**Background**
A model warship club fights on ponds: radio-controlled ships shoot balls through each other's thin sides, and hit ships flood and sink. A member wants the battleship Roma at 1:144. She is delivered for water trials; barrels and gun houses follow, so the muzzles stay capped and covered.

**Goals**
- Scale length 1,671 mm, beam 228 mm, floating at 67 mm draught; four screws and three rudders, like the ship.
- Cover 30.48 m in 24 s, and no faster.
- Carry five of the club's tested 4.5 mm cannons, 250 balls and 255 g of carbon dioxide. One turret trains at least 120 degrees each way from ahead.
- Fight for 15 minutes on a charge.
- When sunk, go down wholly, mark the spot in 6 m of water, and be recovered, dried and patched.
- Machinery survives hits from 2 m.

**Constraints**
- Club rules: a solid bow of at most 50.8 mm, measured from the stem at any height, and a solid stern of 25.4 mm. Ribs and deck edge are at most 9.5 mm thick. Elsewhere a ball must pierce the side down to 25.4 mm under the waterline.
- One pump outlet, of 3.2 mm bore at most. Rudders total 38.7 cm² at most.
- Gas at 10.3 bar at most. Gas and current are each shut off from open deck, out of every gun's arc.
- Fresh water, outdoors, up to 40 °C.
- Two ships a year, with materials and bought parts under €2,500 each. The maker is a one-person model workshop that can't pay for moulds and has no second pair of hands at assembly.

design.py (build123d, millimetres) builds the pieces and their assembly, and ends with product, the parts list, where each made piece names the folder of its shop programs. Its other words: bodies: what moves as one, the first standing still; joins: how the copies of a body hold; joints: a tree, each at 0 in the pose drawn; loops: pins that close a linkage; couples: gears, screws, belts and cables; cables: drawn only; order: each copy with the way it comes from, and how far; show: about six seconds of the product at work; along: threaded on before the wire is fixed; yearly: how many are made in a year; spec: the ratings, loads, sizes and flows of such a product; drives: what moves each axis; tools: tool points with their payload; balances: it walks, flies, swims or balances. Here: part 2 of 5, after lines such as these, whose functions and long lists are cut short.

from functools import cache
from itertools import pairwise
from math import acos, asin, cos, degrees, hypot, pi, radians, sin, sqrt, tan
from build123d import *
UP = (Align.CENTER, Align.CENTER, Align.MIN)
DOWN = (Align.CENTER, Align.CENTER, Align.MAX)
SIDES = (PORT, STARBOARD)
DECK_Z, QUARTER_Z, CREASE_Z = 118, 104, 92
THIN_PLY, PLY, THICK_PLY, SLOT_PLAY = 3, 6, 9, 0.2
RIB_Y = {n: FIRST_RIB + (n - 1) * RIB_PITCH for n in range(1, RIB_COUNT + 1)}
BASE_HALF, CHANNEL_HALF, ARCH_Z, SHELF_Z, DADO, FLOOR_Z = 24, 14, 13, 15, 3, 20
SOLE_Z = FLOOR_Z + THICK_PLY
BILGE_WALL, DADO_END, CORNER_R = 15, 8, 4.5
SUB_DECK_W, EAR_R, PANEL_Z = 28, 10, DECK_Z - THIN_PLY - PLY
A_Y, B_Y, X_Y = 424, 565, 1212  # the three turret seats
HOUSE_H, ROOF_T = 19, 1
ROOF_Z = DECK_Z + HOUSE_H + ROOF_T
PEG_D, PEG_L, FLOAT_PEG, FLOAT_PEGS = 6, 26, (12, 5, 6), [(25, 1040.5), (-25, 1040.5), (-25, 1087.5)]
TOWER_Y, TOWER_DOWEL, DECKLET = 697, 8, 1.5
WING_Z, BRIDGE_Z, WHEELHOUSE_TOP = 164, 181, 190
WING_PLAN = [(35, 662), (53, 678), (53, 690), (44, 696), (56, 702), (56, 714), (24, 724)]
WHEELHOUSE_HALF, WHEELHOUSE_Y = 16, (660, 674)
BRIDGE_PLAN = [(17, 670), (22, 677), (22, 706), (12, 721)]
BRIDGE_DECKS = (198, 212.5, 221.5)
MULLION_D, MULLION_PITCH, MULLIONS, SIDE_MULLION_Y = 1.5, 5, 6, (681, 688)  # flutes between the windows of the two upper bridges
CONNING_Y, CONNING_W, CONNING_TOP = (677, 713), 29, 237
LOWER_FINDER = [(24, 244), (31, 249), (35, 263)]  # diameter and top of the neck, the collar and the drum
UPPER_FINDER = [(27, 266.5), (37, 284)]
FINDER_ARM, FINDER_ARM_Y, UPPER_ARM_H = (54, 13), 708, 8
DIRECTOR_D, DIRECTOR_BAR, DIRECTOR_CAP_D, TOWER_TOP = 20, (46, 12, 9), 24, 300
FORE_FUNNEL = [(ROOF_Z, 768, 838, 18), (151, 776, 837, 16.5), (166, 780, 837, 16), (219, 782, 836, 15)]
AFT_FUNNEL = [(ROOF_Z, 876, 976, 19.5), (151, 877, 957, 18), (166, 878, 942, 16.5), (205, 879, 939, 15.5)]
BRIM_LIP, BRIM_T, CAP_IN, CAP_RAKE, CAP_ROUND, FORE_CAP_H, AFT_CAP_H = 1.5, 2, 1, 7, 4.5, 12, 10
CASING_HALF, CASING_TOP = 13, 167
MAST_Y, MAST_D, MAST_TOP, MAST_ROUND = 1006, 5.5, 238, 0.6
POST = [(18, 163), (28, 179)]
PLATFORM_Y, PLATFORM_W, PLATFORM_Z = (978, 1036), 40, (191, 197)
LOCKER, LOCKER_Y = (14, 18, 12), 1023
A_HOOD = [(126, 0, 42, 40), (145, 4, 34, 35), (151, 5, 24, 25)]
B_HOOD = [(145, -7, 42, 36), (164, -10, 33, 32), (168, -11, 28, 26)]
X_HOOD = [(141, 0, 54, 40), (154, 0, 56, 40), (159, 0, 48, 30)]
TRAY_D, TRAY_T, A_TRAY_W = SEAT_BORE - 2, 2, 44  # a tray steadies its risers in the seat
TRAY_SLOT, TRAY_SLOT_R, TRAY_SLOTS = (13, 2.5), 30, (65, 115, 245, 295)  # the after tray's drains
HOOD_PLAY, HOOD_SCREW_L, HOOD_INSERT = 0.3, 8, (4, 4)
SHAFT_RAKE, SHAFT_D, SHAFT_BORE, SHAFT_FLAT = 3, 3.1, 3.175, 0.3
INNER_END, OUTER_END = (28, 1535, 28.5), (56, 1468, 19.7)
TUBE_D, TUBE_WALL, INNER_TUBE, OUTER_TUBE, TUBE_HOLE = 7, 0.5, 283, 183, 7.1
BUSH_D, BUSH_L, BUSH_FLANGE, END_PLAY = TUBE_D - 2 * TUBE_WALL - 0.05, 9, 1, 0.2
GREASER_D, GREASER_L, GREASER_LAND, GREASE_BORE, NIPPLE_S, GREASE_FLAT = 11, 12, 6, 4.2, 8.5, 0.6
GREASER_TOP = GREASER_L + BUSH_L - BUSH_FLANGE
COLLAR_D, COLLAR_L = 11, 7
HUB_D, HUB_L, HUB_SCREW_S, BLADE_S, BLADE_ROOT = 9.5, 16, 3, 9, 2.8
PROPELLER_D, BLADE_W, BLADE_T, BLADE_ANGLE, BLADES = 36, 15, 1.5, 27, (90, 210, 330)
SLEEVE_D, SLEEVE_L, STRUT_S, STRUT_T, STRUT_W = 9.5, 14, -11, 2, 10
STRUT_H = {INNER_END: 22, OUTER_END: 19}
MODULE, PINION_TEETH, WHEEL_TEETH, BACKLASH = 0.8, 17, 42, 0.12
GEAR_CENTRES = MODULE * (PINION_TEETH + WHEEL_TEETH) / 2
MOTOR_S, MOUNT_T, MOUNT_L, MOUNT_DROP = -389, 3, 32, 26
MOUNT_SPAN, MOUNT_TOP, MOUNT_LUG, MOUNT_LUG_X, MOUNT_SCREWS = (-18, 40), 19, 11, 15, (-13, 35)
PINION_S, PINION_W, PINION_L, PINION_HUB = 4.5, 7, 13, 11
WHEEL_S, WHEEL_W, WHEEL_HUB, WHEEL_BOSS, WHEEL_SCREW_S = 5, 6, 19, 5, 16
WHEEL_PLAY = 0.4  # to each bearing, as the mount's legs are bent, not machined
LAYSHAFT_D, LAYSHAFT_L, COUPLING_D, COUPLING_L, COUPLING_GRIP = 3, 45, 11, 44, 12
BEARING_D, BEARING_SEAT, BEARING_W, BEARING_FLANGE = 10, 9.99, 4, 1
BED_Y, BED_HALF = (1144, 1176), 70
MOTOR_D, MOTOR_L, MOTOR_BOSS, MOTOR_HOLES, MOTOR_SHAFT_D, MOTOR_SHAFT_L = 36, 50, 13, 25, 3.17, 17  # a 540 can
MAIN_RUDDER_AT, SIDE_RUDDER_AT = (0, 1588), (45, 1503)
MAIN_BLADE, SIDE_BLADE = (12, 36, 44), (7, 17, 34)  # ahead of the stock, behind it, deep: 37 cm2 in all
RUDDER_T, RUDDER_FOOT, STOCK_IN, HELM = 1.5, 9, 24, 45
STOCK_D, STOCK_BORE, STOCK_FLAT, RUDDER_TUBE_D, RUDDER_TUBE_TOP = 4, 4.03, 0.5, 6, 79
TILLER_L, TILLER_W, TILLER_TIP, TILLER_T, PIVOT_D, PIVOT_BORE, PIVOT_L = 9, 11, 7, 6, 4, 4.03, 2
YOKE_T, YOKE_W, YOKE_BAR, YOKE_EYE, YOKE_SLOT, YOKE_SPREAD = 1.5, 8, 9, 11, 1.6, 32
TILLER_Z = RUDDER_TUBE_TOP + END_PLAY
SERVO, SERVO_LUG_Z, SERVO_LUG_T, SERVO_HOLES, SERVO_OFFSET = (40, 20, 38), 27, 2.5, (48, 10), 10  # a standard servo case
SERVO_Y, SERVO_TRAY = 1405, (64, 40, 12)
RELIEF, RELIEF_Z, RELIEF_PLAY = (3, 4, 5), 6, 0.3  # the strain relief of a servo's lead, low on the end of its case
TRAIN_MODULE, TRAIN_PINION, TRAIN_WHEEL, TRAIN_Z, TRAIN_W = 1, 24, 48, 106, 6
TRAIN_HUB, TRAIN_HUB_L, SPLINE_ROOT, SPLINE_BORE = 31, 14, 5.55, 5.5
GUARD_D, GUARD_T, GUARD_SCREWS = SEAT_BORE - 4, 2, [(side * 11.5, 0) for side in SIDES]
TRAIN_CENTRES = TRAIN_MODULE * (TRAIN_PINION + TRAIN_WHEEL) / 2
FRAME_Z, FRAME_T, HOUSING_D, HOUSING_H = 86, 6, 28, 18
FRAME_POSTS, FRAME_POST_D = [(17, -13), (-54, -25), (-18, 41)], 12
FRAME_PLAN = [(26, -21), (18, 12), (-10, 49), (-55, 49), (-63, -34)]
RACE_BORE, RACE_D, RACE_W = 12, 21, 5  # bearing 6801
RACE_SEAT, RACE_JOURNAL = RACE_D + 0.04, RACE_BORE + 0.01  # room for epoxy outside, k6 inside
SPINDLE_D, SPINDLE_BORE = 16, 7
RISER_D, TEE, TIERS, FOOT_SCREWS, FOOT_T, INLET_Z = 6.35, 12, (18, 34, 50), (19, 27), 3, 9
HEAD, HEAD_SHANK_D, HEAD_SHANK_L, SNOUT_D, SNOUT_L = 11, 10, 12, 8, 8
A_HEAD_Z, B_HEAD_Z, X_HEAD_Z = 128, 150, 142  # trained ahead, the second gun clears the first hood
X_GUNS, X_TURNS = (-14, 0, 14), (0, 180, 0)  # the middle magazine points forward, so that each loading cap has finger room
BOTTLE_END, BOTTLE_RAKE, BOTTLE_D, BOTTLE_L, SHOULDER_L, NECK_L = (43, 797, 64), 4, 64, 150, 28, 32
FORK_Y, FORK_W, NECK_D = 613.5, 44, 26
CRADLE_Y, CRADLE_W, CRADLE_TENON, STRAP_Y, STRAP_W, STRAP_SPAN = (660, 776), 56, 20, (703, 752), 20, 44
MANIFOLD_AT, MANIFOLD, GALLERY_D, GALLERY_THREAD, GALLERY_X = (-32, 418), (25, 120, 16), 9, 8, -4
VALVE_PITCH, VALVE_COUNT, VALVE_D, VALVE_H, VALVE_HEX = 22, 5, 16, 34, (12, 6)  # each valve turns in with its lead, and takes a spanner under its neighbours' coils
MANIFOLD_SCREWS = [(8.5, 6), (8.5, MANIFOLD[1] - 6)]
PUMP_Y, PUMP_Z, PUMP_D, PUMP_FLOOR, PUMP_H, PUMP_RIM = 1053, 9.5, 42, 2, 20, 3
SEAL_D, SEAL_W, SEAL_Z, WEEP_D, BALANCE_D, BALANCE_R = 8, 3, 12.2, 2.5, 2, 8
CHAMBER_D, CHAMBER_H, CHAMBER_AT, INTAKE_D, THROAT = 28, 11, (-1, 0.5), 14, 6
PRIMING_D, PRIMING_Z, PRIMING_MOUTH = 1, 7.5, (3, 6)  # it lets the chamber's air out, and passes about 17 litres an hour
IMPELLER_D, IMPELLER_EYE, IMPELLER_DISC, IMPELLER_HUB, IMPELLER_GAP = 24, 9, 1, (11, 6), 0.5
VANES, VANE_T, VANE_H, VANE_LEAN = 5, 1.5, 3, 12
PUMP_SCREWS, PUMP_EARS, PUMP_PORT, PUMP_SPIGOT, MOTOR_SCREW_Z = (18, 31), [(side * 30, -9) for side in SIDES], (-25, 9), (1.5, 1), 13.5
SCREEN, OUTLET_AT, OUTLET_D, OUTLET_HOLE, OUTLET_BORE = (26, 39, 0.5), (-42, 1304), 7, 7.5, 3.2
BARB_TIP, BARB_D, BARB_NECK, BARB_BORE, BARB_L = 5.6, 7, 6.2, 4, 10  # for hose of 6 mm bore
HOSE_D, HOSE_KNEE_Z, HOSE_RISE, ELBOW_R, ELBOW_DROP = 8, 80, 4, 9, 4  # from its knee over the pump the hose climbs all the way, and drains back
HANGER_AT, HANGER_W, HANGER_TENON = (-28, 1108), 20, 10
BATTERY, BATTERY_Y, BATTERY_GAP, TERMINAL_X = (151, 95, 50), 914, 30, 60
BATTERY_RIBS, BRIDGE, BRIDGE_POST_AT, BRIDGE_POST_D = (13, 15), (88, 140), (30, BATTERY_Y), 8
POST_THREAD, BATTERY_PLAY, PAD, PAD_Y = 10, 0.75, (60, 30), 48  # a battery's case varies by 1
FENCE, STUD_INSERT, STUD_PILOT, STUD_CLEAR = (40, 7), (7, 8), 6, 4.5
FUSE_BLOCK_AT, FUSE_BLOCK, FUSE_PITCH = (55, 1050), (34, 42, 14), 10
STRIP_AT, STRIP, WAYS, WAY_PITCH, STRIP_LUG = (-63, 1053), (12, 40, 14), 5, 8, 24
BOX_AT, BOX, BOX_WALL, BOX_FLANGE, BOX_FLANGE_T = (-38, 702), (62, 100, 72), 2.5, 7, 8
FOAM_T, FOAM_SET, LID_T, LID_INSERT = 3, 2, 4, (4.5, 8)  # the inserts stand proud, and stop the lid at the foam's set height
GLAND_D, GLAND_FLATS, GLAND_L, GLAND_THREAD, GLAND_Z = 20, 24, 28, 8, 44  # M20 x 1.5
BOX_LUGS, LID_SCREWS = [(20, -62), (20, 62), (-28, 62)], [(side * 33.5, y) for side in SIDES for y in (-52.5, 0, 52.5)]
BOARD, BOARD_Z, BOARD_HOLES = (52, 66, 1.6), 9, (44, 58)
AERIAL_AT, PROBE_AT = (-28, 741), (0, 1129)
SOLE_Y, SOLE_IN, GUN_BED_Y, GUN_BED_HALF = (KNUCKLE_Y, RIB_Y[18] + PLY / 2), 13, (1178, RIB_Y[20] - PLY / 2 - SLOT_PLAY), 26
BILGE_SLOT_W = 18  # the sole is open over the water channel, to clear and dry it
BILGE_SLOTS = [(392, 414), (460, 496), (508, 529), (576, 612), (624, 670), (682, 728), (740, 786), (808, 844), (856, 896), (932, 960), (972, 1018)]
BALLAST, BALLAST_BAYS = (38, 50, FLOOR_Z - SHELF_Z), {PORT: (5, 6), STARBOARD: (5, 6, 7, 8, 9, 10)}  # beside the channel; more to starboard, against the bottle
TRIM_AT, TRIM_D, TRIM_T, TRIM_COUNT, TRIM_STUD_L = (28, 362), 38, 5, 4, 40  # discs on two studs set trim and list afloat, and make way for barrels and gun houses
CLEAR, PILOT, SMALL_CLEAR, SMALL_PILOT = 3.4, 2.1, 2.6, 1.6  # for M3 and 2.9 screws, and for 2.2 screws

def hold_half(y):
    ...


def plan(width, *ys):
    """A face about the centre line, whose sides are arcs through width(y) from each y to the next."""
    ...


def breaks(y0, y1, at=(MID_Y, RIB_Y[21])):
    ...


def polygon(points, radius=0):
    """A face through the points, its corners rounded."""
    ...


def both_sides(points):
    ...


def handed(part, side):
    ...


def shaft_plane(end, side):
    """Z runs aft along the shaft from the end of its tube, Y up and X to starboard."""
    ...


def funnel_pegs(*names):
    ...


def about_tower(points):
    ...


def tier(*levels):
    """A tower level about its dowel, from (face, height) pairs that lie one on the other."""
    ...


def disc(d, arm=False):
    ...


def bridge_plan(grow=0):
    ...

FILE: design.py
def make_wing_deck():
    notch = [(WHEELHOUSE_HALF + 0.1, y) for y in (WHEELHOUSE_Y[1], WING_PLAN[0][1])]
    return tier((polygon(about_tower(both_sides(notch + WING_PLAN)), 1.6), BRIDGE_Z - WING_Z))


def make_wheelhouse():
    with BuildPart() as house:
        with BuildSketch():
            RectangleRounded(2 * WHEELHOUSE_HALF, WHEELHOUSE_Y[1] - WHEELHOUSE_Y[0], 1.8)
        extrude(amount=WHEELHOUSE_TOP - WING_Z)
    return house.part


def make_wing_screen():
    with BuildPart() as screen:
        Box(WING_PLAN[0][0] - WHEELHOUSE_HALF - 1, BRIDGE_Z - WING_Z - 1, ROOF_T, align=UP)
    return screen.part


def make_lower_bridge():
    return tier((bridge_plan(BRIDGE_PLAN[0][1] - WHEELHOUSE_Y[1]), WHEELHOUSE_TOP - BRIDGE_Z), (bridge_plan(), BRIDGE_DECKS[0] - WHEELHOUSE_TOP))


def mullions():
    front = [((k - (MULLIONS - 1) / 2) * MULLION_PITCH, BRIDGE_PLAN[0][1]) for k in range(MULLIONS)]
    return about_tower(front + both_sides([(BRIDGE_PLAN[1][0], y) for y in SIDE_MULLION_Y]))


def make_bridge_level(k):
    with BuildPart() as level:
        add(tier((bridge_plan(), BRIDGE_DECKS[k] - BRIDGE_DECKS[k - 1] - DECKLET)))
        with Locations(mullions()):
            Hole(MULLION_D / 2)
    return level.part


def make_bridge_deck():
    return tier((bridge_plan(0.8), DECKLET))


def make_conning_level():
    with BuildSketch() as face:
        with Locations((0, sum(CONNING_Y) / 2 - TOWER_Y)):
            SlotOverall(CONNING_Y[1] - CONNING_Y[0], CONNING_W, rotation=90)
    return tier((face.sketch, CONNING_TOP - BRIDGE_DECKS[-1] - DECKLET))


def make_lower_rangefinder():
    (neck, z1), (collar, z2), (drum, z3) = LOWER_FINDER
    return tier((disc(neck), z1 - CONNING_TOP), (disc(collar), z2 - z1), (disc(drum, arm=True), z3 - z2))


def make_upper_rangefinder():
    (neck, z1), (drum, z2) = UPPER_FINDER
    return tier((disc(neck), z1 - LOWER_FINDER[-1][1]), (disc(drum), z2 - z1 - UPPER_ARM_H), (disc(drum, arm=True), UPPER_ARM_H))


def make_director():
    height, bar_h = TOWER_TOP - UPPER_FINDER[-1][1], DIRECTOR_BAR[2]
    with BuildPart() as director:
        with BuildSketch(Plane.XZ):
            with BuildLine():
                Polyline((0, height), (0, 0), (DIRECTOR_D / 2, 0), (DIRECTOR_D / 2, bar_h), (DIRECTOR_CAP_D / 2, bar_h), (DIRECTOR_CAP_D / 2, height - 4))
                RadiusArc((DIRECTOR_CAP_D / 2, height - 4), (DIRECTOR_CAP_D / 2 - 4, height), -4)
                Line((DIRECTOR_CAP_D / 2 - 4, height), (0, height))
            make_face()
        revolve(axis=Axis.Z)
        Cylinder((TOWER_DOWEL + 0.1) / 2, bar_h, align=UP, mode=Mode.SUBTRACT)
    return director.part


def make_director_arm():
    with BuildPart() as arm:
        with BuildSketch():
            Rectangle(DIRECTOR_BAR[0] / 2, DIRECTOR_BAR[1], align=(Align.MIN, Align.CENTER))
            Circle(DIRECTOR_D / 2 + 0.05, mode=Mode.SUBTRACT)
        extrude(amount=DIRECTOR_BAR[2])
    return arm.part


def oval(row, grow=0):
    _, y0, y1, half = row
    with BuildSketch() as face:
        with Locations((0, (y0 + y1) / 2)):
            Ellipse(half + grow, (y1 - y0) / 2 + grow)
    return face.sketch


def funnel(rows, name):
    with BuildPart() as body:
        for row in rows:
            with BuildSketch(Plane.XY.offset(row[0] - ROOF_Z)):
                add(oval(row))
        loft(ruled=True)
        with Locations(funnel_pegs(name)):
            Cylinder((PEG_D + 0.1) / 2, PEG_L / 2 + 1, align=UP, mode=Mode.SUBTRACT)
    return body.part


def make_fore_funnel():
    return funnel(FORE_FUNNEL, "fore")


def make_aft_funnel():
    return funnel(AFT_FUNNEL, "aft")


def make_funnel_cap(rows, height):
    """A brim, and on it a domed cowl that falls aft."""
    top = rows[-1]
    middle = (top[1] + top[2]) / 2
    with BuildPart() as cap:
        with BuildSketch():
            add(oval(top, BRIM_LIP))
        extrude(amount=BRIM_T)
        with BuildSketch(Plane.XY.offset(BRIM_T)):
            add(oval(top, -CAP_IN))
        for rise, inset in ((height - CAP_ROUND, CAP_IN + 1), (height - 1, CAP_IN + CAP_ROUND), (height, CAP_IN + 2 * CAP_ROUND)):
            with BuildSketch(Plane(Location((0, middle, BRIM_T + rise), (-CAP_RAKE * min(rise / (height - 1), 1), 0, 0)))):
                Ellipse(top[3] - inset, (top[2] - top[1]) / 2 - inset)
        loft()
    return cap.part


def make_casing():
    y0, y1 = FORE_FUNNEL[0][2] - 14, AFT_FUNNEL[0][1] + 18
    with BuildPart() as casing:
        with BuildSketch():
            add(polygon(both_sides([(CASING_HALF, y0 + 8), (CASING_HALF, y1 - 8)])))
            add([oval(FORE_FUNNEL[0], 0.3), oval(AFT_FUNNEL[0], 0.3)], mode=Mode.SUBTRACT)
        extrude(amount=CASING_TOP - ROOF_Z)
    return casing.part


def make_after_tower():
    with BuildPart() as tower:
        Cylinder(POST[0][0] / 2, POST[0][1] - ROOF_Z, align=UP)
        with Locations((0, 0, POST[0][1] - ROOF_Z)):
            Cylinder(POST[1][0] / 2, POST[1][1] - POST[0][1], align=UP)
        Hole((MAST_D + 0.1) / 2)
    return tower.part


def make_platform():
    z0 = POST[-1][1]
    with BuildPart() as platform:
        for low, high, inset in ((z0, PLATFORM_Z[0], 4), (*PLATFORM_Z, 0)):
            with BuildSketch(Plane.XY.offset(low - z0)):
                with Locations((0, sum(PLATFORM_Y) / 2 - MAST_Y)):
                    SlotOverall(PLATFORM_Y[1] - PLATFORM_Y[0] - inset, PLATFORM_W - inset, rotation=90)
            extrude(amount=high - low)
        Hole((MAST_D + 0.1) / 2)
    return platform.part


def make_locker():
    with BuildPart() as locker:
        with BuildSketch():
            RectangleRounded(*LOCKER[:2], 2)
        extrude(amount=LOCKER[2])
    return locker.part


def hood_screw_plane(x, way):
    """On the side of the cannon head at x, Z outward."""
    return Plane((x, 0, -HEAD / 2), (0, 0, 1), way).offset(HEAD / 2)


HOOD_SCREWS = [hood_screw_plane(0, (0, 1, 0)), hood_screw_plane(0, (0, 1, 0)), hood_screw_plane(X_GUNS[-1], (1, 0, 0))]


def hood(rows, head_z, guns, heading, screw, tray=None, slots=()):
    """A cover over cannon heads whose snouts point along heading. It stands on them, at z = 0, and a set screw clamps it from the side."""
    top = head_z + HEAD
    with BuildPart() as cover:
        for z, x, width, length in rows:
            with BuildSketch(Plane.XY.offset(z - top)):
                with Locations((x, 0)):
                    RectangleRounded(width, length, 0.22 * length)
        loft(ruled=True)
        if tray:
            with BuildSketch(Plane.XY.offset(rows[0][0] - top)):
                Circle(tray[0] / 2)
                Rectangle(tray[1], tray[0], mode=Mode.INTERSECT)
                for turn in slots:
                    with PolarLocations(TRAY_SLOT_R, 1, turn):
                        SlotOverall(*TRAY_SLOT, rotation=90, mode=Mode.SUBTRACT)
            extrude(amount=-TRAY_T)
        with BuildSketch():
            with Locations([Location((x, 0), heading) * Pos(SNOUT_L / 2, 0) for x in guns]):
                Rectangle(HEAD + SNOUT_L + 2 * HOOD_PLAY, HEAD + 2 * HOOD_PLAY)
        extrude(amount=-40, mode=Mode.SUBTRACT)
        if not tray:
            with Locations((0, 0, -HEAD)):
                Cylinder(SPINDLE_D / 2 + 0.5, 10, align=DOWN, mode=Mode.SUBTRACT)
        with Locations(screw.offset(HOOD_SCREW_L + 10)):
            CounterBoreHole(CLEAR / 2, HOOD_INSERT[0] / 2, HOOD_INSERT[1] + 10, HOOD_SCREW_L + 10)
    return cover.part


def make_a_hood():
    return hood(A_HOOD, A_HEAD_Z, [0], 0, HOOD_SCREWS[0], (TRAY_D, A_TRAY_W))


def make_b_hood():
    return hood(B_HOOD, B_HEAD_Z, [0], 180, HOOD_SCREWS[1])


def make_x_hood():
    return hood(X_HOOD, X_HEAD_Z, X_GUNS, 90, HOOD_SCREWS[2], (TRAY_D, TRAY_D + 1), TRAY_SLOTS)


# ---------------------------------------------------------------- beds and trays

def grid(size, at=(0, 0)):
    return [(at[0] + i * size[0] / 2, at[1] + j * size[1] / 2) for i in SIDES for j in SIDES]


def shifted(at, points):
    return [(at[0] + x, at[1] + y) for x, y in points]


def bottle_plane():
    """At the bottle's foot, Z toward its neck and Y up."""
    return Plane(BOTTLE_END, (1, 0, 0), (0, -cos(radians(BOTTLE_RAKE)), sin(radians(BOTTLE_RAKE))))


def bottle_z(y):
    return BOTTLE_END[2] + (BOTTLE_END[1] - y) * tan(radians(BOTTLE_RAKE))


A_SCREWS = [(0, A_Y + y) for y in FOOT_SCREWS]
B_SCREWS = [(0, B_Y - y) for y in FOOT_SCREWS]
X_SCREWS = [(x, X_Y + (y if turn else -y)) for x, turn in zip(X_GUNS, X_TURNS) for y in FOOT_SCREWS]
POST_AT = [(side * BRIDGE_POST_AT[0], BRIDGE_POST_AT[1]) for side in SIDES]
BRIDGE_POST_L = BATTERY[2] + FOAM_SET
FENCE_Y = [BATTERY_Y + way * (BATTERY_GAP / 2 + at) for way in SIDES for at in (-FENCE[1] / 2 - BATTERY_PLAY, BATTERY[1] + FENCE[1] / 2 + BATTERY_PLAY)]
STRIP_SCREWS = [(0, way * STRIP_LUG) for way in SIDES]
FUSE_BLOCK_SCREWS = [(0, way * (FUSE_BLOCK[1] / 2 - 4)) for way in SIDES]
FUSE_SEATS = [(2, k * FUSE_PITCH) for k in (-1, 0, 1)]  # pump, drive and radio
TRIMS = [(side * TRIM_AT[0], TRIM_AT[1]) for side in SIDES]


def board(face, thickness, *holes):
    """A flat piece, with (places, diameter) for each set of holes."""
    with BuildPart() as plate:
        extrude(face, thickness, dir=(0, 0, 1))
        for places, d in holes:
            with Locations([(x, y, thickness) for x, y in places]):
                Hole(d / 2)
    return plate.part


def make_sole():
    with BuildSketch() as face:
        add(plan(lambda y: hold_half(y) - SOLE_IN, *breaks(*SOLE_Y)))
        with Locations([(BOTTLE_END[0], y) for y in (*CRADLE_Y, FORK_Y)]):
            Rectangle(CRADLE_TENON + SLOT_PLAY, THICK_PLY + SLOT_PLAY, mode=Mode.SUBTRACT)
        with Locations([(BOTTLE_END[0] + side * (STRAP_SPAN / 2 + 2), y - 3) for side in SIDES for y in STRAP_Y]):
            Rectangle(7, STRAP_W + 4, mode=Mode.SUBTRACT)
        with Locations([(side * BATTERY[0] / 2, RIB_Y[n]) for side in SIDES for n in BATTERY_RIBS]):
            Rectangle(7, PLY + 1, mode=Mode.SUBTRACT)
        for y0, y1 in BILGE_SLOTS:
            with Locations((0, (y0 + y1) / 2)):
                RectangleRounded(BILGE_SLOT_W, y1 - y0, CORNER_R, mode=Mode.SUBTRACT)
        with Locations((0, PUMP_Y)):
            Circle(PUMP_D / 2 + 0.3, mode=Mode.SUBTRACT)
            Rectangle(4 * WEEP_D, PUMP_D + 7, mode=Mode.SUBTRACT)  # the weep holes drain here
            with Locations((PUMP_PORT[0] / 2, PUMP_PORT[1])):
                SlotCenterToCenter(abs(PUMP_PORT[0]), 12.6, mode=Mode.SUBTRACT)
    pilots = A_SCREWS + B_SCREWS + shifted(MANIFOLD_AT, MANIFOLD_SCREWS) + shifted((0, B_Y), FRAME_POSTS) + shifted(BOX_AT, BOX_LUGS) + shifted((0, PUMP_Y), PUMP_EARS)
    pilots += shifted(STRIP_AT, STRIP_SCREWS) + shifted(FUSE_BLOCK_AT, FUSE_BLOCK_SCREWS)
    return board(face.sketch, THICK_PLY, (pilots, PILOT), (POST_AT, STUD_PILOT), ([PROBE_AT], 10.2))


def make_gun_bed():
    return board(polygon(both_sides([(GUN_BED_HALF, y) for y in GUN_BED_Y]), 2), THICK_PLY, (X_SCREWS, PILOT))


def servo_opening(play):
    """About the case's middle, with a notch toward +X for the lead's strain relief."""
    with BuildSketch() as face:
        Rectangle(SERVO[0] + 2 * play, SERVO[1] + 2 * play)
        Rectangle(SERVO[0] / 2 + RELIEF[0] + RELIEF_PLAY, RELIEF[1] + 2 * RELIEF_PLAY, align=(Align.MIN, Align.CENTER))
    return face.sketch


def make_servo_tray():
    """Shorter than the well under it, so that the lead comes up past its end."""
    with BuildSketch() as face:
        RectangleRounded(*SERVO_TRAY[:2], 3)
        add(servo_opening(0.2), mode=Mode.SUBTRACT)
    return board(face.sketch, SERVO_TRAY[2], (grid(SERVO_HOLES), SMALL_PILOT))


def make_fence():
    return board(polygon(grid(FENCE)[:2] + grid(FENCE)[:1:-1], 1), PLY)


def make_battery_bridge():
    """It carries no wiring, and lifts off with two thumb screws."""
    with BuildSketch() as face:
        with Locations((0, BATTERY_Y)):
            RectangleRounded(*BRIDGE, 6)
    return board(face.sketch, THICK_PLY, (POST_AT, STUD_CLEAR))


def make_battery_pad():
    with BuildSketch() as face:
        RectangleRounded(*PAD, 3)
    return board(face.sketch, FOAM_T)


def make_bridge_post():
    """The bridge is screwed down hard on it, and then squeezes its pads by a third."""
    with BuildPart() as post:
        Cylinder(BRIDGE_POST_D / 2, BRIDGE_POST_L, align=UP)
        chamfer(post.edges().filter_by(GeomType.CIRCLE), 0.3)
        with Locations(Plane.XY.offset(BRIDGE_POST_L), -Plane.XY):
            Hole(2, POST_THREAD)
    return post.part


def make_cradle(y):
    """Flat, Y up from the sole."""
    seat = bottle_z(y + THICK_PLY / 2) - SOLE_Z
    with BuildSketch() as face:
        Rectangle(CRADLE_W, seat - 18, align=(Align.CENTER, Align.MIN))
        Rectangle(CRADLE_TENON, THICK_PLY, align=(Align.CENTER, Align.MAX))
        with Locations((0, seat)):
            Circle(BOTTLE_D / 2 + 0.08, mode=Mode.SUBTRACT)
    return board(face.sketch, THICK_PLY)


def make_neck_fork():
    """Flat, as a cradle. The bottle's shoulder bears on it in a ram."""
    seat = bottle_z(FORK_Y + THICK_PLY / 2) - SOLE_Z
    with BuildSketch() as face:
        Rectangle(FORK_W, seat, align=(Align.CENTER, Align.MIN))
        Rectangle(CRADLE_TENON, THICK_PLY, align=(Align.CENTER, Align.MAX))
        with Locations((0, seat)):
            Circle(NECK_D / 2 + 0.5, mode=Mode.SUBTRACT)
    return board(face.sketch, THICK_PLY)


def make_trim_pad():
    return ring(TRIM_D, STUD_PILOT, THICK_PLY)


def make_trim_weight():
    return ring(TRIM_D, STUD_CLEAR, TRIM_T)


def make_ballast(size=BALLAST):
    with BuildPart() as bar:
        Box(*size, align=UP)
    return bar.part


def motor_plane(side):
    return shaft_plane(INNER_END, side).offset(MOTOR_S)


def mount_screw_planes():
    """Under the mounts' feet, Z up."""
    return [Plane(motor_plane(side).from_local_coords((-side * x, -MOUNT_DROP, MOUNT_L / 2)), (1, 0, 0), motor_plane(side).y_dir) for side in SIDES for x in MOUNT_SCREWS]


def motor_bed_section():
    spot = mount_screw_planes()[0].origin
    top = lambda y: spot.Z + (spot.Y - y) * tan(radians(SHAFT_RAKE))
    return [(BED_Y[0], SHELF_Z), (BED_Y[1], SHELF_Z), (BED_Y[1], top(BED_Y[1])), (BED_Y[0], top(BED_Y[0]))]


def make_motor_bed():
    with BuildPart() as bed:
        with BuildSketch(Plane.YZ):
            add(polygon(motor_bed_section()))
        extrude(amount=BED_HALF, both=True)
        with Locations(mount_screw_planes()):
            Hole(PILOT / 2)
    return bed.part


# ---------------------------------------------------------------- propulsion

def ring(outer, bore, length, edge=0):
    with BuildPart() as part:
        Cylinder(outer / 2, length, align=UP)
        Hole(bore / 2)
        if edge:
            chamfer(part.edges().filter_by(GeomType.CIRCLE).group_by(SortBy.RADIUS)[-1], edge)
    return part.part


def with_set_screws(part, *heights):
    """Adds an M3 hole from the bore outward along Y at each height."""
    with BuildPart() as hub:
        add(part)
        with Locations([Plane((0, 0, z), (1, 0, 0), (0, 1, 0)) for z in heights]):
            Cylinder(1.5, TRAIN_HUB, align=UP, mode=Mode.SUBTRACT)
    return hub.part


def flatted(d, z0, z1, flats, depth=SHAFT_FLAT, width=6):
    """A rod with a flat on its +Y side for each set screw."""
    with BuildPart() as rod:
        with Locations((0, 0, z0)):
            Cylinder(d / 2, z1 - z0, align=UP)
        with Locations([(0, d - depth, z) for z in flats]):
            Box(2 * d, d, width, mode=Mode.SUBTRACT)
    return rod.part


def greaser_s(tube):
    return -BUSH_FLANGE - tube - GREASER_L


def collar_s(tube):
    return greaser_s(tube) - END_PLAY - COLLAR_L


COUPLING_S = MOTOR_S + MOUNT_L + 1
INNER_SHAFT = (COUPLING_S + COUPLING_L - COUPLING_GRIP, HUB_L - 1)
OUTER_SHAFT = (collar_s(OUTER_TUBE) - 3, HUB_L - 1)
INNER_FLATS = (COUPLING_S + COUPLING_L - COUPLING_GRIP / 2, collar_s(INNER_TUBE) + COLLAR_L / 2, END_PLAY + HUB_SCREW_S)
OUTER_FLATS = (collar_s(OUTER_TUBE) + COLLAR_L / 2, END_PLAY + HUB_SCREW_S)
LAYSHAFT_FLATS = (WHEEL_SCREW_S, MOUNT_L + 1 + COUPLING_GRIP / 2)


def make_inner_shaft():
    return flatted(SHAFT_D, *INNER_SHAFT, INNER_FLATS)


def make_outer_shaft():
    return flatted(SHAFT_D, *OUTER_SHAFT, OUTER_FLATS)


def make_layshaft():
    return flatted(LAYSHAFT_D, 0.5, LAYSHAFT_L, LAYSHAFT_FLATS)


def make_shaft_tube(length):
    return ring(TUBE_D, TUBE_D - 2 * TUBE_WALL, length)


def make_bush():
    """The outboard bearing, flange on z = 0. Grease between it and the greaser seals the tube."""
    with BuildPart() as bush:
        Cylinder(TUBE_D / 2, BUSH_FLANGE, align=UP)
        Cylinder(BUSH_D / 2, BUSH_L, align=UP)
        chamfer(bush.edges().group_by(Axis.Z)[-1], 0.3)
        Hole(SHAFT_BORE / 2)
    return bush.part


def make_greaser():
    """The inboard bearing. Behind its land the bore is wider, and leads the nipple's grease along the shaft into the tube."""
    with BuildPart() as bush:
        Cylinder(GREASER_D / 2, GREASER_L, align=UP)
        Cylinder(BUSH_D / 2, GREASER_TOP, align=UP)
        chamfer(bush.edges().group_by(Axis.Z)[-1], 0.3)
        with Locations((0, 0, GREASER_TOP)):
            CounterBoreHole(SHAFT_BORE / 2, GREASE_BORE / 2, GREASER_TOP - GREASER_LAND)
    return with_set_screws(bush.part, NIPPLE_S)


def make_middle_bush():
    """It halves a driven shaft's span, which would whirl at 4,800 rpm without it. Grease passes over its flat."""
    with BuildPart() as bush:
        add(ring(BUSH_D, SHAFT_BORE, BUSH_L, 0.3))
        with Locations((0, BUSH_D - GREASE_FLAT)):
            Box(BUSH_D, BUSH_D, BUSH_L, align=UP, mode=Mode.SUBTRACT)
    return bush.part


def make_collar():
    return with_set_screws(ring(COLLAR_D, SHAFT_BORE, COLLAR_L, 0.3), COLLAR_L / 2)


def make_strut_sleeve():
    return ring(SLEEVE_D, TUBE_HOLE, SLEEVE_L, 0.5)


def make_strut_leg(end):
    """Flat: X aft and Y up, from the middle of its foot."""
    drop = STRUT_W / 2 * tan(radians(SHAFT_RAKE))
    return board(polygon([(-STRUT_W / 2, drop), (STRUT_W / 2, -drop), (STRUT_W / 2, STRUT_H[end]), (-STRUT_W / 2, STRUT_H[end])]), STRUT_T)


def blade_places(side):
    """The screws turn outward: left-handed to port."""
    return [Pos(0, 0, BLADE_S) * Rot(0, 0, turn + 180) * Rot(-side * BLADE_ANGLE, 0, 0) for turn in BLADES]


def make_hub(side):
    with BuildPart() as hub:
        Cylinder(HUB_D / 2, HUB_L - 3, align=UP)
        with Locations((0, 0, HUB_L - 3)):
            Cone(HUB_D / 2, HUB_D / 2 - 2, 3, align=UP)
        Hole(SHAFT_BORE / 2)
        with Locations([place * Pos(BLADE_ROOT, 0) for place in blade_places(side)]):
            Box(HUB_D, 2 * HUB_D, BLADE_T + 0.1, align=(Align.MIN, Align.CENTER, Align.CENTER), mode=Mode.SUBTRACT)
    return with_set_screws(hub.part, HUB_SCREW_S)

def make_blade():
    middle = (PROPELLER_D - BLADE_W) / 2
    with BuildPart() as blade:
        with BuildSketch():
            with BuildLine():
                shoulder = (middle - BLADE_W / 2 * sin(radians(30)), BLADE_W / 2 * cos(radians(30)))
                Polyline(shoulder, (BLADE_ROOT, 3.6), (BLADE_ROOT, -3.6), (shoulder[0], -shoulder[1]))
                ThreePointArc((shoulder[0], -shoulder[1]), (PROPELLER_D / 2, 0), shoulder)
            make_face()
        extrude(amount=BLADE_T / 2, both=True)
    return blade.part


def teeth_face(module, teeth):
    """Involute teeth of 20 degrees, one of them on +X."""
    pitch = module * teeth / 2
    base, root, tip = pitch * cos(radians(20)), pitch - 1.25 * module, pitch + module
    involute = lambda r: tan(a := acos(min(base / r, 1))) - a
    half = lambda r: (pi * module / 2 - BACKLASH) / (2 * pitch) + involute(pitch) - involute(r)
    spot = lambda r, k, flank: (r * cos(a := 2 * pi * k / teeth + flank * half(r)), r * sin(a))
    low = base if base > root + 0.1 else root
    with BuildSketch() as face:
        with BuildLine():
            for k in range(teeth):
                for flank in SIDES:
                    ThreePointArc(*[spot(r, k, flank) for r in (low, pitch, tip)])
                    if low > root:
                        Line(spot(root, k, flank), spot(low, k, flank))
                Line(spot(tip, k, -1), spot(tip, k, 1))
                Line(spot(root, k, 1), spot(root, k + 1, -1))
        make_face()
    return face.sketch


def make_pinion():
    with BuildPart() as pinion:
        extrude(teeth_face(MODULE, PINION_TEETH), PINION_W, dir=(0, 0, 1))
        Cylinder(PINION_HUB / 2, PINION_L, align=UP)
        Hole(SHAFT_BORE / 2)
    return with_set_screws(pinion.part, PINION_L - 3)


def make_wheel():
    """Its two bosses stand between the bearings' inner rings, with end play; the propeller shaft's collar and hub take the thrust."""
    inner = BEARING_W + WHEEL_PLAY
    with BuildPart() as wheel:
        with BuildSketch(Plane.XY.offset(WHEEL_S)):
            add(teeth_face(MODULE, WHEEL_TEETH))
        extrude(amount=WHEEL_W)
        with Locations((0, 0, MOUNT_L / 2)):
            Cylinder(WHEEL_HUB / 2, MOUNT_L - 2 * WHEEL_S)
            Cylinder(WHEEL_BOSS / 2, MOUNT_L - 2 * inner)
            Hole(LAYSHAFT_D / 2 + 0.015)
    return with_set_screws(wheel.part, WHEEL_SCREW_S)


def motor_holes(x=0):
    return [(x, side * MOTOR_HOLES / 2) for side in SIDES]


def make_motor_mount(side):
    """A channel about the layshaft, drawn for starboard. The motor stands on its forward wall, outboard."""
    x0, x1 = MOUNT_SPAN
    with BuildPart() as mount:
        with BuildSketch(Plane.YZ.offset(x0)):
            with Locations((-MOUNT_DROP, MOUNT_L / 2)):
                RectangleRounded(100, MOUNT_L, 2 * MOUNT_T, align=(Align.MIN, Align.CENTER))
            with Locations((MOUNT_T - MOUNT_DROP, MOUNT_L / 2)):
                RectangleRounded(100, MOUNT_L - 2 * MOUNT_T, MOUNT_T, align=(Align.MIN, Align.CENTER), mode=Mode.SUBTRACT)
        extrude(amount=x1 - x0)
        for corner in ((x0, MOUNT_TOP, 0), (x0, MOUNT_LUG, MOUNT_L / 2), (MOUNT_LUG_X, -MOUNT_DROP, MOUNT_L - 2 * MOUNT_T - 2)):
            with Locations(corner):
                Box(100, 100, 100, align=Align.MIN, mode=Mode.SUBTRACT)
        Hole(BEARING_SEAT / 2)
        with Locations((GEAR_CENTRES, 0)):
            Hole((MOTOR_BOSS + 0.2) / 2)
        with Locations(motor_holes(GEAR_CENTRES)):
            Hole(CLEAR / 2)
        with Locations([Plane((x, -MOUNT_DROP, MOUNT_L / 2), z_dir=(0, -1, 0)) for x in MOUNT_SCREWS]):
            Hole(CLEAR / 2, MOUNT_T)
    return handed(mount.part, -side)


# ---------------------------------------------------------------- steering

def rudder_top(blade):
    return RUDDER_FOOT + blade[2]


def make_rudder_blade(blade):
    """Flat: X aft of the stock, Y the ship's z."""
    ahead, behind, _ = blade
    top = rudder_top(blade)
    with BuildSketch() as face:
        add(polygon([(2 - ahead, RUDDER_FOOT), (behind - 1, RUDDER_FOOT), (behind, top), (-ahead, top)], 3))
        with Locations((0, top)):
            Rectangle(STOCK_D + 0.1, 2 * STOCK_IN, mode=Mode.SUBTRACT)
    return board(face.sketch, RUDDER_T)


def make_rudder_stock(blade):
    return flatted(STOCK_D, rudder_top(blade) - STOCK_IN, TILLER_Z + TILLER_T, [TILLER_Z + TILLER_T / 2], STOCK_FLAT)


def make_rudder_tube(blade):
    return ring(RUDDER_TUBE_D, STOCK_BORE, RUDDER_TUBE_TOP - rudder_top(blade) - END_PLAY, 0.3)


def make_tiller():
    """Its arm points forward, and narrows so that it swings clear of the shield. The set screw is reached from aft."""
    with BuildSketch() as face:
        lean = asin((TILLER_W - TILLER_TIP) / 2 / TILLER_L)
        hub, tip = ((d / 2 * cos(lean), y - d / 2 * sin(lean)) for d, y in ((TILLER_W, 0), (TILLER_TIP, -TILLER_L)))
        with BuildLine():
            ThreePointArc(hub, (0, TILLER_W / 2), (-hub[0], hub[1]))
            ThreePointArc(tip, (0, -TILLER_L - TILLER_TIP / 2), (-tip[0], tip[1]))
            for side in SIDES:
                Line((side * hub[0], hub[1]), (side * tip[0], tip[1]))
        make_face()
    return with_set_screws(board(face.sketch, TILLER_T, ([(0, 0)], STOCK_BORE), ([(0, -TILLER_L)], 3)), TILLER_T / 2)


RUDDERS = [(MAIN_RUDDER_AT, MAIN_BLADE)] + [((side * SIDE_RUDDER_AT[0], SIDE_RUDDER_AT[1]), SIDE_BLADE) for side in SIDES]
HELM_AT = (SERVO_OFFSET, SERVO_Y)
PIVOTS = [(x, y - TILLER_L) for x, y in [HELM_AT] + [at for at, _ in RUDDERS]]


def make_yoke():
    """A braced frame that the side tillers carry. The horn and the main tiller run in close slots, which take up the hull's errors."""
    ends, sides = PIVOTS[:2], PIVOTS[2:]
    bar_y = sides[0][1]
    with BuildSketch() as face:
        SlotCenterPoint((0, bar_y), sides[0], YOKE_BAR)
        for x, y in ends:
            for side in SIDES:
                SlotCenterPoint(((x + side * YOKE_SPREAD) / 2, (y + bar_y) / 2), (x, y), YOKE_W)
        with Locations(ends):
            Circle(YOKE_EYE / 2)
            SlotCenterToCenter(YOKE_SLOT, PIVOT_BORE, rotation=90, mode=Mode.SUBTRACT)
    return board(face.sketch, YOKE_T, (sides, PIVOT_BORE))


# ---------------------------------------------------------------- pump

def pump_plan():
    with BuildSketch() as face:
        Circle(PUMP_D / 2)
        with Locations((PUMP_PORT[0] / 2, PUMP_PORT[1])):
            SlotCenterToCenter(abs(PUMP_PORT[0]), 2 * THROAT)
    return face.sketch


def hose_barb():
    return turned((BARB_NECK, 0), (BARB_NECK, BARB_L / 2), (BARB_D, BARB_L / 2), (BARB_TIP, BARB_L))


def make_volute():
    """The chamber's floor is z = 0. It lies off centre, so that it widens toward the outlet. With four screws out it comes off, and bares the impeller."""
    with BuildPart() as volute:
        with BuildSketch(Plane.XY.offset(-PUMP_FLOOR)):
            add(pump_plan())
        extrude(amount=PUMP_FLOOR + CHAMBER_H)
        with Locations(CHAMBER_AT):
            Cylinder(CHAMBER_D / 2, CHAMBER_H, align=UP, mode=Mode.SUBTRACT)
        with BuildSketch():
            with Locations((PUMP_PORT[0] / 2, PUMP_PORT[1])):
                SlotCenterToCenter(abs(PUMP_PORT[0]), THROAT)
        extrude(amount=THROAT, mode=Mode.SUBTRACT)
        with Locations(PUMP_PORT):
            Cylinder(THROAT / 2 - 0.5, CHAMBER_H, align=UP, mode=Mode.SUBTRACT)
        Hole(INTAKE_D / 2)
        with Locations(grid(PUMP_SCREWS)):
            Hole(CLEAR / 2)
        with Locations(Plane.XZ * Pos(0, PRIMING_Z, PUMP_D / 2)):  # forward, away from the probe, and short, so that it stays clear
            CounterBoreHole(PRIMING_D / 2, PRIMING_MOUTH[0] / 2, PRIMING_MOUTH[1], PUMP_D / 2)
    return volute.part


def make_pump_head():
    """It shares the volute's origin, and carries motor, seal and barb. What passes the seal weeps out under the motor."""
    top, ears = PUMP_H + PUMP_RIM, SOLE_Z - PUMP_Z - PUMP_FLOOR
    with BuildPart() as head:
        with BuildSketch(Plane.XY.offset(CHAMBER_H)):
            add(pump_plan())
        extrude(amount=top - CHAMBER_H)
        with BuildSketch(Plane.XY.offset(CHAMBER_H)):  # a spigot centres the volute
            with Locations(CHAMBER_AT):
                Circle(CHAMBER_D / 2 - SLOT_PLAY)
                Circle(CHAMBER_D / 2 - SLOT_PLAY - PUMP_SPIGOT[0], mode=Mode.SUBTRACT)
        extrude(amount=-PUMP_SPIGOT[1])
        with BuildSketch(Plane.XY.offset(ears)):
            with Locations((0, PUMP_EARS[0][1])):
                SlotCenterToCenter(2 * PUMP_EARS[0][0], 11)
        extrude(amount=FOOT_T)
        with Locations((0, 0, top)):
            Hole(MOTOR_D / 2 + 0.3, PUMP_RIM)
        with Locations((*PUMP_PORT, top)):
            add(hose_barb())
        for places, d in (([(0, 0)], MOTOR_SHAFT_D + 0.6), ([PUMP_PORT], BARB_BORE), (PUMP_EARS + [(y, x) for x, y in motor_holes()], CLEAR)):
            with Locations(places):
                Hole(d / 2)
        with Locations((0, 0, PUMP_H)):
            CounterBoreHole((SEAL_D + 0.1) / 2, MOTOR_BOSS / 2 + 0.15, PUMP_H - SEAL_Z - SEAL_W, PUMP_H - SEAL_Z)
        with Locations(Plane.XZ * Pos(0, SEAL_Z + SEAL_W + WEEP_D / 2 - 0.2)):
            Hole(WEEP_D / 2)
        with Locations([(y, x) for x, y in motor_holes()]):
            Cylinder(3.1, MOTOR_SCREW_Z, align=UP, mode=Mode.SUBTRACT)
        with Locations(grid(PUMP_SCREWS)):
            Cylinder(1.15, CHAMBER_H + 7, align=UP, mode=Mode.SUBTRACT)
    return head.part


def make_screen():
    with BuildSketch() as face:
        RectangleRounded(*SCREEN[:2], 6.5)
        with GridLocations(2.6, 0, 5, 1):
            SlotOverall(INTAKE_D, 1.6, rotation=90, mode=Mode.SUBTRACT)
    return board(face.sketch, SCREEN[2], (grid(PUMP_SCREWS), CLEAR))


IMPELLER_H = VANE_H + IMPELLER_DISC + IMPELLER_HUB[1]
IMPELLER_SCREW_Z = IMPELLER_H - IMPELLER_HUB[1] / 2
BALANCE_HOLES = [(BALANCE_R * cos(a), BALANCE_R * sin(a)) for a in (2 * pi * (k + 0.5) / VANES for k in range(VANES))]


def make_impeller():
    """Vanes down. A set screw holds its hub on the flat of the motor's shaft. Holes in its disc hold the seal at the intake's pressure."""
    with BuildPart() as impeller:
        with BuildSketch():
            with PolarLocations((IMPELLER_D + IMPELLER_EYE) / 4, VANES):
                Rectangle(IMPELLER_D / 2, VANE_T, rotation=VANE_LEAN)
            Circle(IMPELLER_D / 2, mode=Mode.INTERSECT)
            Circle(IMPELLER_EYE / 2, mode=Mode.SUBTRACT)
        extrude(amount=VANE_H)
        with Locations((0, 0, VANE_H)):
            Cylinder(IMPELLER_D / 2, IMPELLER_DISC, align=UP)
            Cylinder(IMPELLER_HUB[0] / 2, IMPELLER_H - VANE_H, align=UP)
        Hole(SHAFT_BORE / 2)
        with Locations(BALANCE_HOLES):
            Hole(BALANCE_D / 2)
    return with_set_screws(impeller.part, IMPELLER_SCREW_Z)


def outlet_barb_plane():
    """At the end of the outlet's bend, Z forward and down along the hose."""
    rise = radians(HOSE_RISE)
    foot = (0, ELBOW_R * (sin(rise) - 1), PANEL_Z - DECK_Z - ELBOW_DROP - ELBOW_R * cos(rise))
    return Plane(foot, (1, 0, 0), (0, -cos(rise), -sin(rise)))


def make_outlet():
    """Flush with the deck at z = 0, its collar under the sub-deck. Its mouth has the bore that the rules allow a pump."""
    collar, end = PANEL_Z - DECK_Z, outlet_barb_plane()
    with BuildPart() as outlet:
        add(turned((OUTLET_D, collar - ELBOW_DROP), (OUTLET_D, collar - 2), (OUTLET_D + 4, collar - 2), (OUTLET_D + 4, collar), (OUTLET_D, collar), (OUTLET_D, 0)))
        with BuildSketch(Plane.XY.offset(collar - ELBOW_DROP)):
            Circle(OUTLET_D / 2)
        revolve(axis=Axis((0, -ELBOW_R, collar - ELBOW_DROP), (-1, 0, 0)), revolution_arc=90 - HOSE_RISE)
        with Locations(end):
            add(hose_barb())
            Cylinder(BARB_BORE / 2, BARB_L, align=UP, mode=Mode.SUBTRACT)
        with BuildSketch(Plane.XY.offset(collar - ELBOW_DROP)):
            Circle(BARB_BORE / 2)
        revolve(axis=Axis((0, -ELBOW_R, collar - ELBOW_DROP), (-1, 0, 0)), revolution_arc=90 - HOSE_RISE, mode=Mode.SUBTRACT)
        add(turned((BARB_BORE, collar - ELBOW_DROP), (BARB_BORE, collar), (OUTLET_BORE, collar + PLY), (OUTLET_BORE, 0)), mode=Mode.SUBTRACT)
    return outlet.part


def hose_line():
    """The pump's barb, the knee over it, the straight before the outlet, and the outlet's barb."""
    x, y = shifted((0, PUMP_Y), [PUMP_PORT])[0]
    ends = [Vector(*OUTLET_AT, DECK_Z) + outlet_barb_plane().offset(BARB_L + s).origin for s in (20, 0)]
    return [Vector(x, y, PUMP_Z + PUMP_FLOOR + PUMP_H + PUMP_RIM + BARB_L), Vector(x, y, HOSE_KNEE_Z), *ends]


def make_hose_hanger():
    """Flat, Y up from the underside of the after brace, in which its tenon stands."""
    _, knee, straight, _ = hose_line()
    eye = knee + (straight - knee) * (HANGER_AT[1] - knee.Y) / (straight.Y - knee.Y) - (HANGER_AT[0], 0, PANEL_Z)
    with BuildSketch() as face:
        Rectangle(HANGER_TENON, PLY, align=(Align.CENTER, Align.MIN))
        Rectangle(HANGER_W, -eye.Z, align=(Align.CENTER, Align.MAX))
        with Locations((0, eye.Z)):
            Circle(HANGER_W / 2)
    return board(face.sketch, PLY, ([(eye.X, eye.Z)], HOSE_D + 1))


# ---------------------------------------------------------------- training gear of the second turret

def training_servo_place():
    return Location((-TRAIN_CENTRES, 0, FRAME_T - SERVO_LUG_Z), 90)


def make_turret_frame():
    """The plate's underside is z = 0; three hollow legs take the screws down to the sole."""
    leg = FRAME_Z - SOLE_Z
    with BuildPart() as frame:
        extrude(polygon(FRAME_PLAN, 6), FRAME_T, dir=(0, 0, 1))
        Cylinder(HOUSING_D / 2, HOUSING_H, align=UP)
        with Locations(FRAME_POSTS):
            Cylinder(FRAME_POST_D / 2, leg, align=DOWN)
            Hole(CLEAR / 2)
        with Locations([(x, y, FOOT_T - leg) for x, y in FRAME_POSTS]):
            Cylinder(4, leg + FRAME_T, align=UP, mode=Mode.SUBTRACT)
        with Locations((0, 0, HOUSING_H)):
            CounterBoreHole(RACE_D / 2 - 1, RACE_SEAT / 2, 2 * RACE_W)
        with Locations(training_servo_place() * Pos(SERVO_OFFSET, 0)):
            add(board(servo_opening(0.3), SERVO[2]), mode=Mode.SUBTRACT)
            with Locations(grid(SERVO_HOLES)):
                Hole(0.9)
    return frame.part


SPINDLE_STEPS = [(RACE_JOURNAL, -2 * RACE_W - 2.6), (RACE_BORE - 0.5, -2 * RACE_W - 1.1), (RACE_JOURNAL, -2 * RACE_W), (14.6, 0), (19, 1),
                 (SPINDLE_D - 0.04, TRAIN_Z - FRAME_Z - HOUSING_H)]  # diameter, and where it begins; z = 0 on the upper bearing
SPINDLE_TOP = B_HEAD_Z - FRAME_Z - HOUSING_H
SPINDLE_FLAT = TRAIN_Z - FRAME_Z - HOUSING_H + TRAIN_W + 4


def make_spindle():
    """It turns round the riser and carries the cannon's head."""
    with BuildPart() as spindle:
        for (d, z0), (_, z1) in pairwise(SPINDLE_STEPS + [(0, SPINDLE_TOP)]):
            with Locations((0, 0, z0)):
                Cylinder(d / 2, z1 - z0, align=UP)
        chamfer(spindle.edges().group_by(Axis.Z)[0] + spindle.edges().group_by(Axis.Z)[-1], 0.4)
        with Locations((0, 0, SPINDLE_TOP)):
            CounterBoreHole(SPINDLE_BORE / 2, HEAD_SHANK_D / 2 + 0.05, HEAD_SHANK_L + 1)
        with Locations((0, SPINDLE_D - 0.5, SPINDLE_FLAT)):
            Box(SPINDLE_D, SPINDLE_D, 6, mode=Mode.SUBTRACT)
    return with_set_screws(spindle.part, SPINDLE_TOP - HEAD_SHANK_L / 2)


def make_training_wheel():
    with BuildPart() as wheel:
        extrude(teeth_face(TRAIN_MODULE, TRAIN_WHEEL), TRAIN_W, dir=(0, 0, 1))
        Cylinder(TRAIN_HUB / 2, TRAIN_HUB_L, align=UP)
        Hole(SPINDLE_D / 2)
        with Locations([(x, y, TRAIN_HUB_L) for x, y in GUARD_SCREWS]):
            Hole(0.9, 6.5)
    return with_set_screws(wheel.part, TRAIN_W + 4)


def make_gear_guard():
    """It turns in the foot of the seat, and keeps fingers and shot out of the gears."""
    with BuildSketch() as face:
        Circle(GUARD_D / 2)
    return board(face.sketch, GUARD_T, ([(0, 0)], SPINDLE_D + 0.3), (GUARD_SCREWS, SMALL_CLEAR))


def make_training_pinion():
    """The servo's 25-tooth spline, 6 mm over its tips, cuts its own way into this bore."""
    return board(teeth_face(TRAIN_MODULE, TRAIN_PINION), TRAIN_W, ([(0, 0)], SPLINE_BORE))


# ---------------------------------------------------------------- gas and radio

VALVE_AT = [(GALLERY_X, MANIFOLD[1] / 2 + (k - (VALVE_COUNT - 1) / 2) * VALVE_PITCH) for k in range(VALVE_COUNT)]
GALLERY_ENDS = [Plane((GALLERY_X, y, MANIFOLD[2] / 2), (1, 0, 0), (0, way, 0)) for y, way in ((0, -1), (MANIFOLD[1], 1))]  # Z outward


def make_manifold():
    with BuildPart() as manifold:
        Box(*MANIFOLD, align=(Align.CENTER, Align.MIN, Align.MIN))
        with Locations(GALLERY_ENDS):
            CounterBoreHole(GALLERY_D / 2, 5, GALLERY_THREAD, MANIFOLD[1] / 2)
        with Locations([(x, y, MANIFOLD[2]) for x, y in VALVE_AT]):
            Hole(2.5, MANIFOLD[2] / 2)
        with Locations(MANIFOLD_SCREWS):
            Hole(CLEAR / 2)
    return manifold.part


def gland_planes():
    """On the box's end walls, Z outward: forward, then aft."""
    return [Plane((0, way * BOX[1] / 2, GLAND_Z), (1, 0, 0), (0, way, 0)) for way in (-1, 1)]


def box_rim():
    with BuildSketch() as face:
        RectangleRounded(BOX[0] + 2 * BOX_FLANGE, BOX[1] + 2 * BOX_FLANGE, 4)
    return face.sketch


def box_room():
    with BuildSketch() as face:
        RectangleRounded(BOX[0] - 2 * BOX_WALL, BOX[1] - 2 * BOX_WALL, 2)
    return face.sketch


def make_radio_box():
    """Painted, to close the pores of the sintered walls. Only signal leads and the radio's supply enter it."""
    with BuildPart() as box:
        with BuildSketch():
            RectangleRounded(*BOX[:2], 3)
        extrude(amount=BOX[2])
        with BuildSketch():
            with Locations([(x * 0.9, y * 0.92) for x, y in BOX_LUGS]):
                RectangleRounded(16, 22, 4)
        extrude(amount=FOOT_T)
        with BuildSketch(Plane.XY.offset(BOX[2])):
            add(box_rim())
        extrude(amount=-BOX_FLANGE_T)
        with BuildSketch(Plane.XY.offset(FOOT_T)):
            add(box_room())
        extrude(amount=BOX[2], mode=Mode.SUBTRACT)
        with Locations(grid(BOARD_HOLES)):
            Cylinder(3.5, BOARD_Z, align=UP)
        with Locations([(x, y, BOARD_Z) for x, y in grid(BOARD_HOLES)]):
            Hole(1.15, 6.5)
        with Locations([(x, y, FOOT_T) for x, y in BOX_LUGS]):
            Hole(CLEAR / 2, FOOT_T)
        with Locations([(x, y, BOX[2]) for x, y in LID_SCREWS]):
            Hole(2, 6.8)
        with Locations(gland_planes()):
            Hole(GLAND_D / 2 + 0.15, BOX_WALL)
    return box.part


def make_gasket():
    return board(box_rim() - box_room(), FOAM_T, (LID_SCREWS, LID_INSERT[0] + 0.1))


def make_lid():
    return board(box_rim(), LID_T, (LID_SCREWS, CLEAR), ([(AERIAL_AT[0] - BOX_AT[0], AERIAL_AT[1] - BOX_AT[1])], 4.1))


def make_switching_board():
    with BuildSketch() as face:
        Rectangle(*BOARD[:2])
    return board(face.sketch, BOARD[2], (grid(BOARD_HOLES), 3.2))


# ---------------------------------------------------------------- bought parts, to their catalogue sizes

def turned(*steps):
    """A round part from (diameter, z) corners, bottom to top."""
    with BuildPart() as part:
        with BuildSketch(Plane.XZ):
            add(polygon([(0, steps[0][1]), *[(d / 2, z) for d, z in steps], (0, steps[-1][1])]))
        revolve(axis=Axis.Z)
    return part.part


def socketed(part, flats, top, depth):
    with BuildPart() as screw:
        add(part)
        with BuildSketch(Plane.XY.offset(top)):
            RegularPolygon(flats / 2, 6, major_radius=False)
        extrude(amount=-depth, mode=Mode.SUBTRACT)
    return screw.part


def recessed(part, span, top):
    with BuildPart() as screw:
        add(part)
        with Locations([Location((0, 0, top), turn) for turn in (0, 90)]):
            Box(span, span / 5, span * 0.4, align=DOWN, mode=Mode.SUBTRACT)
    return screw.part


@cache
def make_pan_screw(d, length):
    head, high = {2.2: (4.2, 1.8), 2.9: (5.5, 2.4), 3: (5.6, 2.4)}[d]
    tip = (0.2 * d, -length) if d % 1 else (0.8 * d, -length)
    return recessed(turned(tip, (d, -length + (0.8 if d % 1 else 0.12) * d), (d, 0), (head, 0), (head, high / 2), (0.62 * head, high)), d, high)


def make_hatch_screw():
    return socketed(turned((2.4, -8), (3, -7.7), (3, -1.86), (6.7, 0)), 2, 0, 1.3)


def make_wood_screw():
    return recessed(turned((0.3, -20), (3, -16.4), (3, -1.5), (6, 0)), 3, 0)


@cache
def make_set_screw(length):
    return socketed(turned((2.3, -length), (3, 0.35 - length), (3, 0)), 1.5, 0, 1.2)


def make_pivot_screw():
    return socketed(turned((3, -4), (3, 0), (PIVOT_D, 0), (PIVOT_D, PIVOT_L), (7, PIVOT_L), (7, PIVOT_L + 2.5)), 2, PIVOT_L + 2.5, 1.5)


def make_lock_nut(d, flats, height):
    with BuildPart() as nut:
        with BuildSketch():
            RegularPolygon(flats / 2, 6, major_radius=False)
            Circle(d / 2, mode=Mode.SUBTRACT)
        extrude(amount=height)
    return nut.part


def make_hood_insert():
    with BuildPart() as insert:
        Cylinder(HOOD_INSERT[0] / 2, HOOD_INSERT[1], align=DOWN)
        Hole(1.5)
    return insert.part


def make_stud(length):
    return turned((3.1, -length), (4, 0.48 - length), (4, 0))


def make_thumb_screw():
    return turned((3.1, -16), (4, -15.5), (4, 0), (8, 0), (8, 6), (16, 6), (16, 9.5))


def make_wing_nut():
    with BuildPart() as nut:
        Cone(4, 3.2, 5.2, align=UP)
        with BuildSketch(Plane.XZ):
            add(polygon(both_sides([(3, 1.8), (10, 7.2), (10, 9.2), (6.8, 10.4), (2.5, 5.2)])))
        extrude(amount=0.8, both=True)
        Hole(2)
    return nut.part


def make_flanged_race():
    with BuildPart() as race:
        Cylinder(BEARING_D / 2, BEARING_W, align=UP)
        with Locations((0, 0, BEARING_W)):
            Cylinder(BEARING_D / 2 + 0.75, BEARING_FLANGE, align=DOWN)
        Hole(BEARING_D / 2 - 2.3)
    return race.part


def make_circlip():
    with BuildPart() as clip:
        add(ring(14.8, RACE_BORE - 0.5, 1))
        with Locations((RACE_BORE / 2, 0)):
            Box(6, 2, 4, mode=Mode.SUBTRACT)
    return clip.part


def make_motor():
    """Its face is z = 0 and its shaft points to +Z."""
    with BuildPart() as can:
        add(turned((10, -MOTOR_L - 3), (10, -MOTOR_L), (MOTOR_D - 2, -MOTOR_L), (MOTOR_D, 1 - MOTOR_L), (MOTOR_D, -1), (MOTOR_D - 2, 0), (MOTOR_BOSS, 0), (MOTOR_BOSS, 4)))
        with Locations([(side * 12, 0, -MOTOR_L) for side in SIDES]):
            Box(1, 4, 6, align=DOWN)
        with Locations((0, 0, -7)):
            Cylinder(12, MOTOR_L - 14, align=DOWN, mode=Mode.SUBTRACT)
        Hole(MOTOR_SHAFT_D / 2 + 0.02)
        with Locations(motor_holes()):
            Hole(1.5, 5)
    return can.part


def make_rotor():
    with BuildPart() as rotor:
        add(flatted(MOTOR_SHAFT_D, -MOTOR_L - 3, MOTOR_SHAFT_L, [MOTOR_SHAFT_L - 4], width=8))
        with Locations((0, 0, -7.2)):
            Cylinder(11.5, MOTOR_L - 14.4, align=DOWN)
    return rotor.part


def make_shaft_seal():
    """Its lip points down, toward the pressure."""
    with BuildPart() as seal:
        add(ring(SEAL_D, MOTOR_SHAFT_D - 0.07, SEAL_W))
        with Locations((0, 0, SEAL_W)):
            Hole(MOTOR_SHAFT_D / 2 + 0.3, SEAL_W - 1)
    return seal.part


def make_nipple():
    return turned((3, -3), (3, 0), (5, 0), (5, 2), (3, 2), (3, 3), (4.5, 3.5), (4.5, 4.5), (2.5, 6))


def make_coupling():
    """Its two joints are drawn as one solid."""
    with BuildPart() as coupling:
        add(turned((COUPLING_D, 0), (COUPLING_D, 14), (7, 14), (7, 16), (10, 17), (10, 20), (6, 21), (6, 23), (10, 24), (10, 27), (7, 28), (7, 30), (COUPLING_D, 30), (COUPLING_D, COUPLING_L)))
        Cylinder(LAYSHAFT_D / 2 + 0.01, COUPLING_GRIP + 0.5, align=UP, mode=Mode.SUBTRACT)
        with Locations((0, 0, COUPLING_L)):
            Hole(SHAFT_BORE / 2, COUPLING_GRIP + 0.5)
    return with_set_screws(coupling.part, COUPLING_GRIP / 2, COUPLING_L - COUPLING_GRIP / 2)


def make_servo():
    """About its output shaft; the case lies toward +X. The lugs' holes are those of their eyelets."""
    with BuildPart() as case:
        with BuildSketch():
            with Locations((SERVO_OFFSET, 0)):
                RectangleRounded(*SERVO[:2], 1.5)
        extrude(amount=SERVO[2])
        with BuildSketch(Plane.XY.offset(SERVO_LUG_Z)):
            with Locations((SERVO_OFFSET, 0)):
                RectangleRounded(SERVO_HOLES[0] + 6, SERVO[1] - 1, 1.5)
                with Locations(grid(SERVO_HOLES)):
                    Circle(SMALL_CLEAR / 2, mode=Mode.SUBTRACT)
        extrude(amount=SERVO_LUG_T)
        with Locations((SERVO_OFFSET + (SERVO[0] + RELIEF[0]) / 2, 0, RELIEF_Z)):
            Box(*RELIEF)
        with Locations((0, 0, SERVO[2])):
            Hole(4.03, 8)
    return case.part
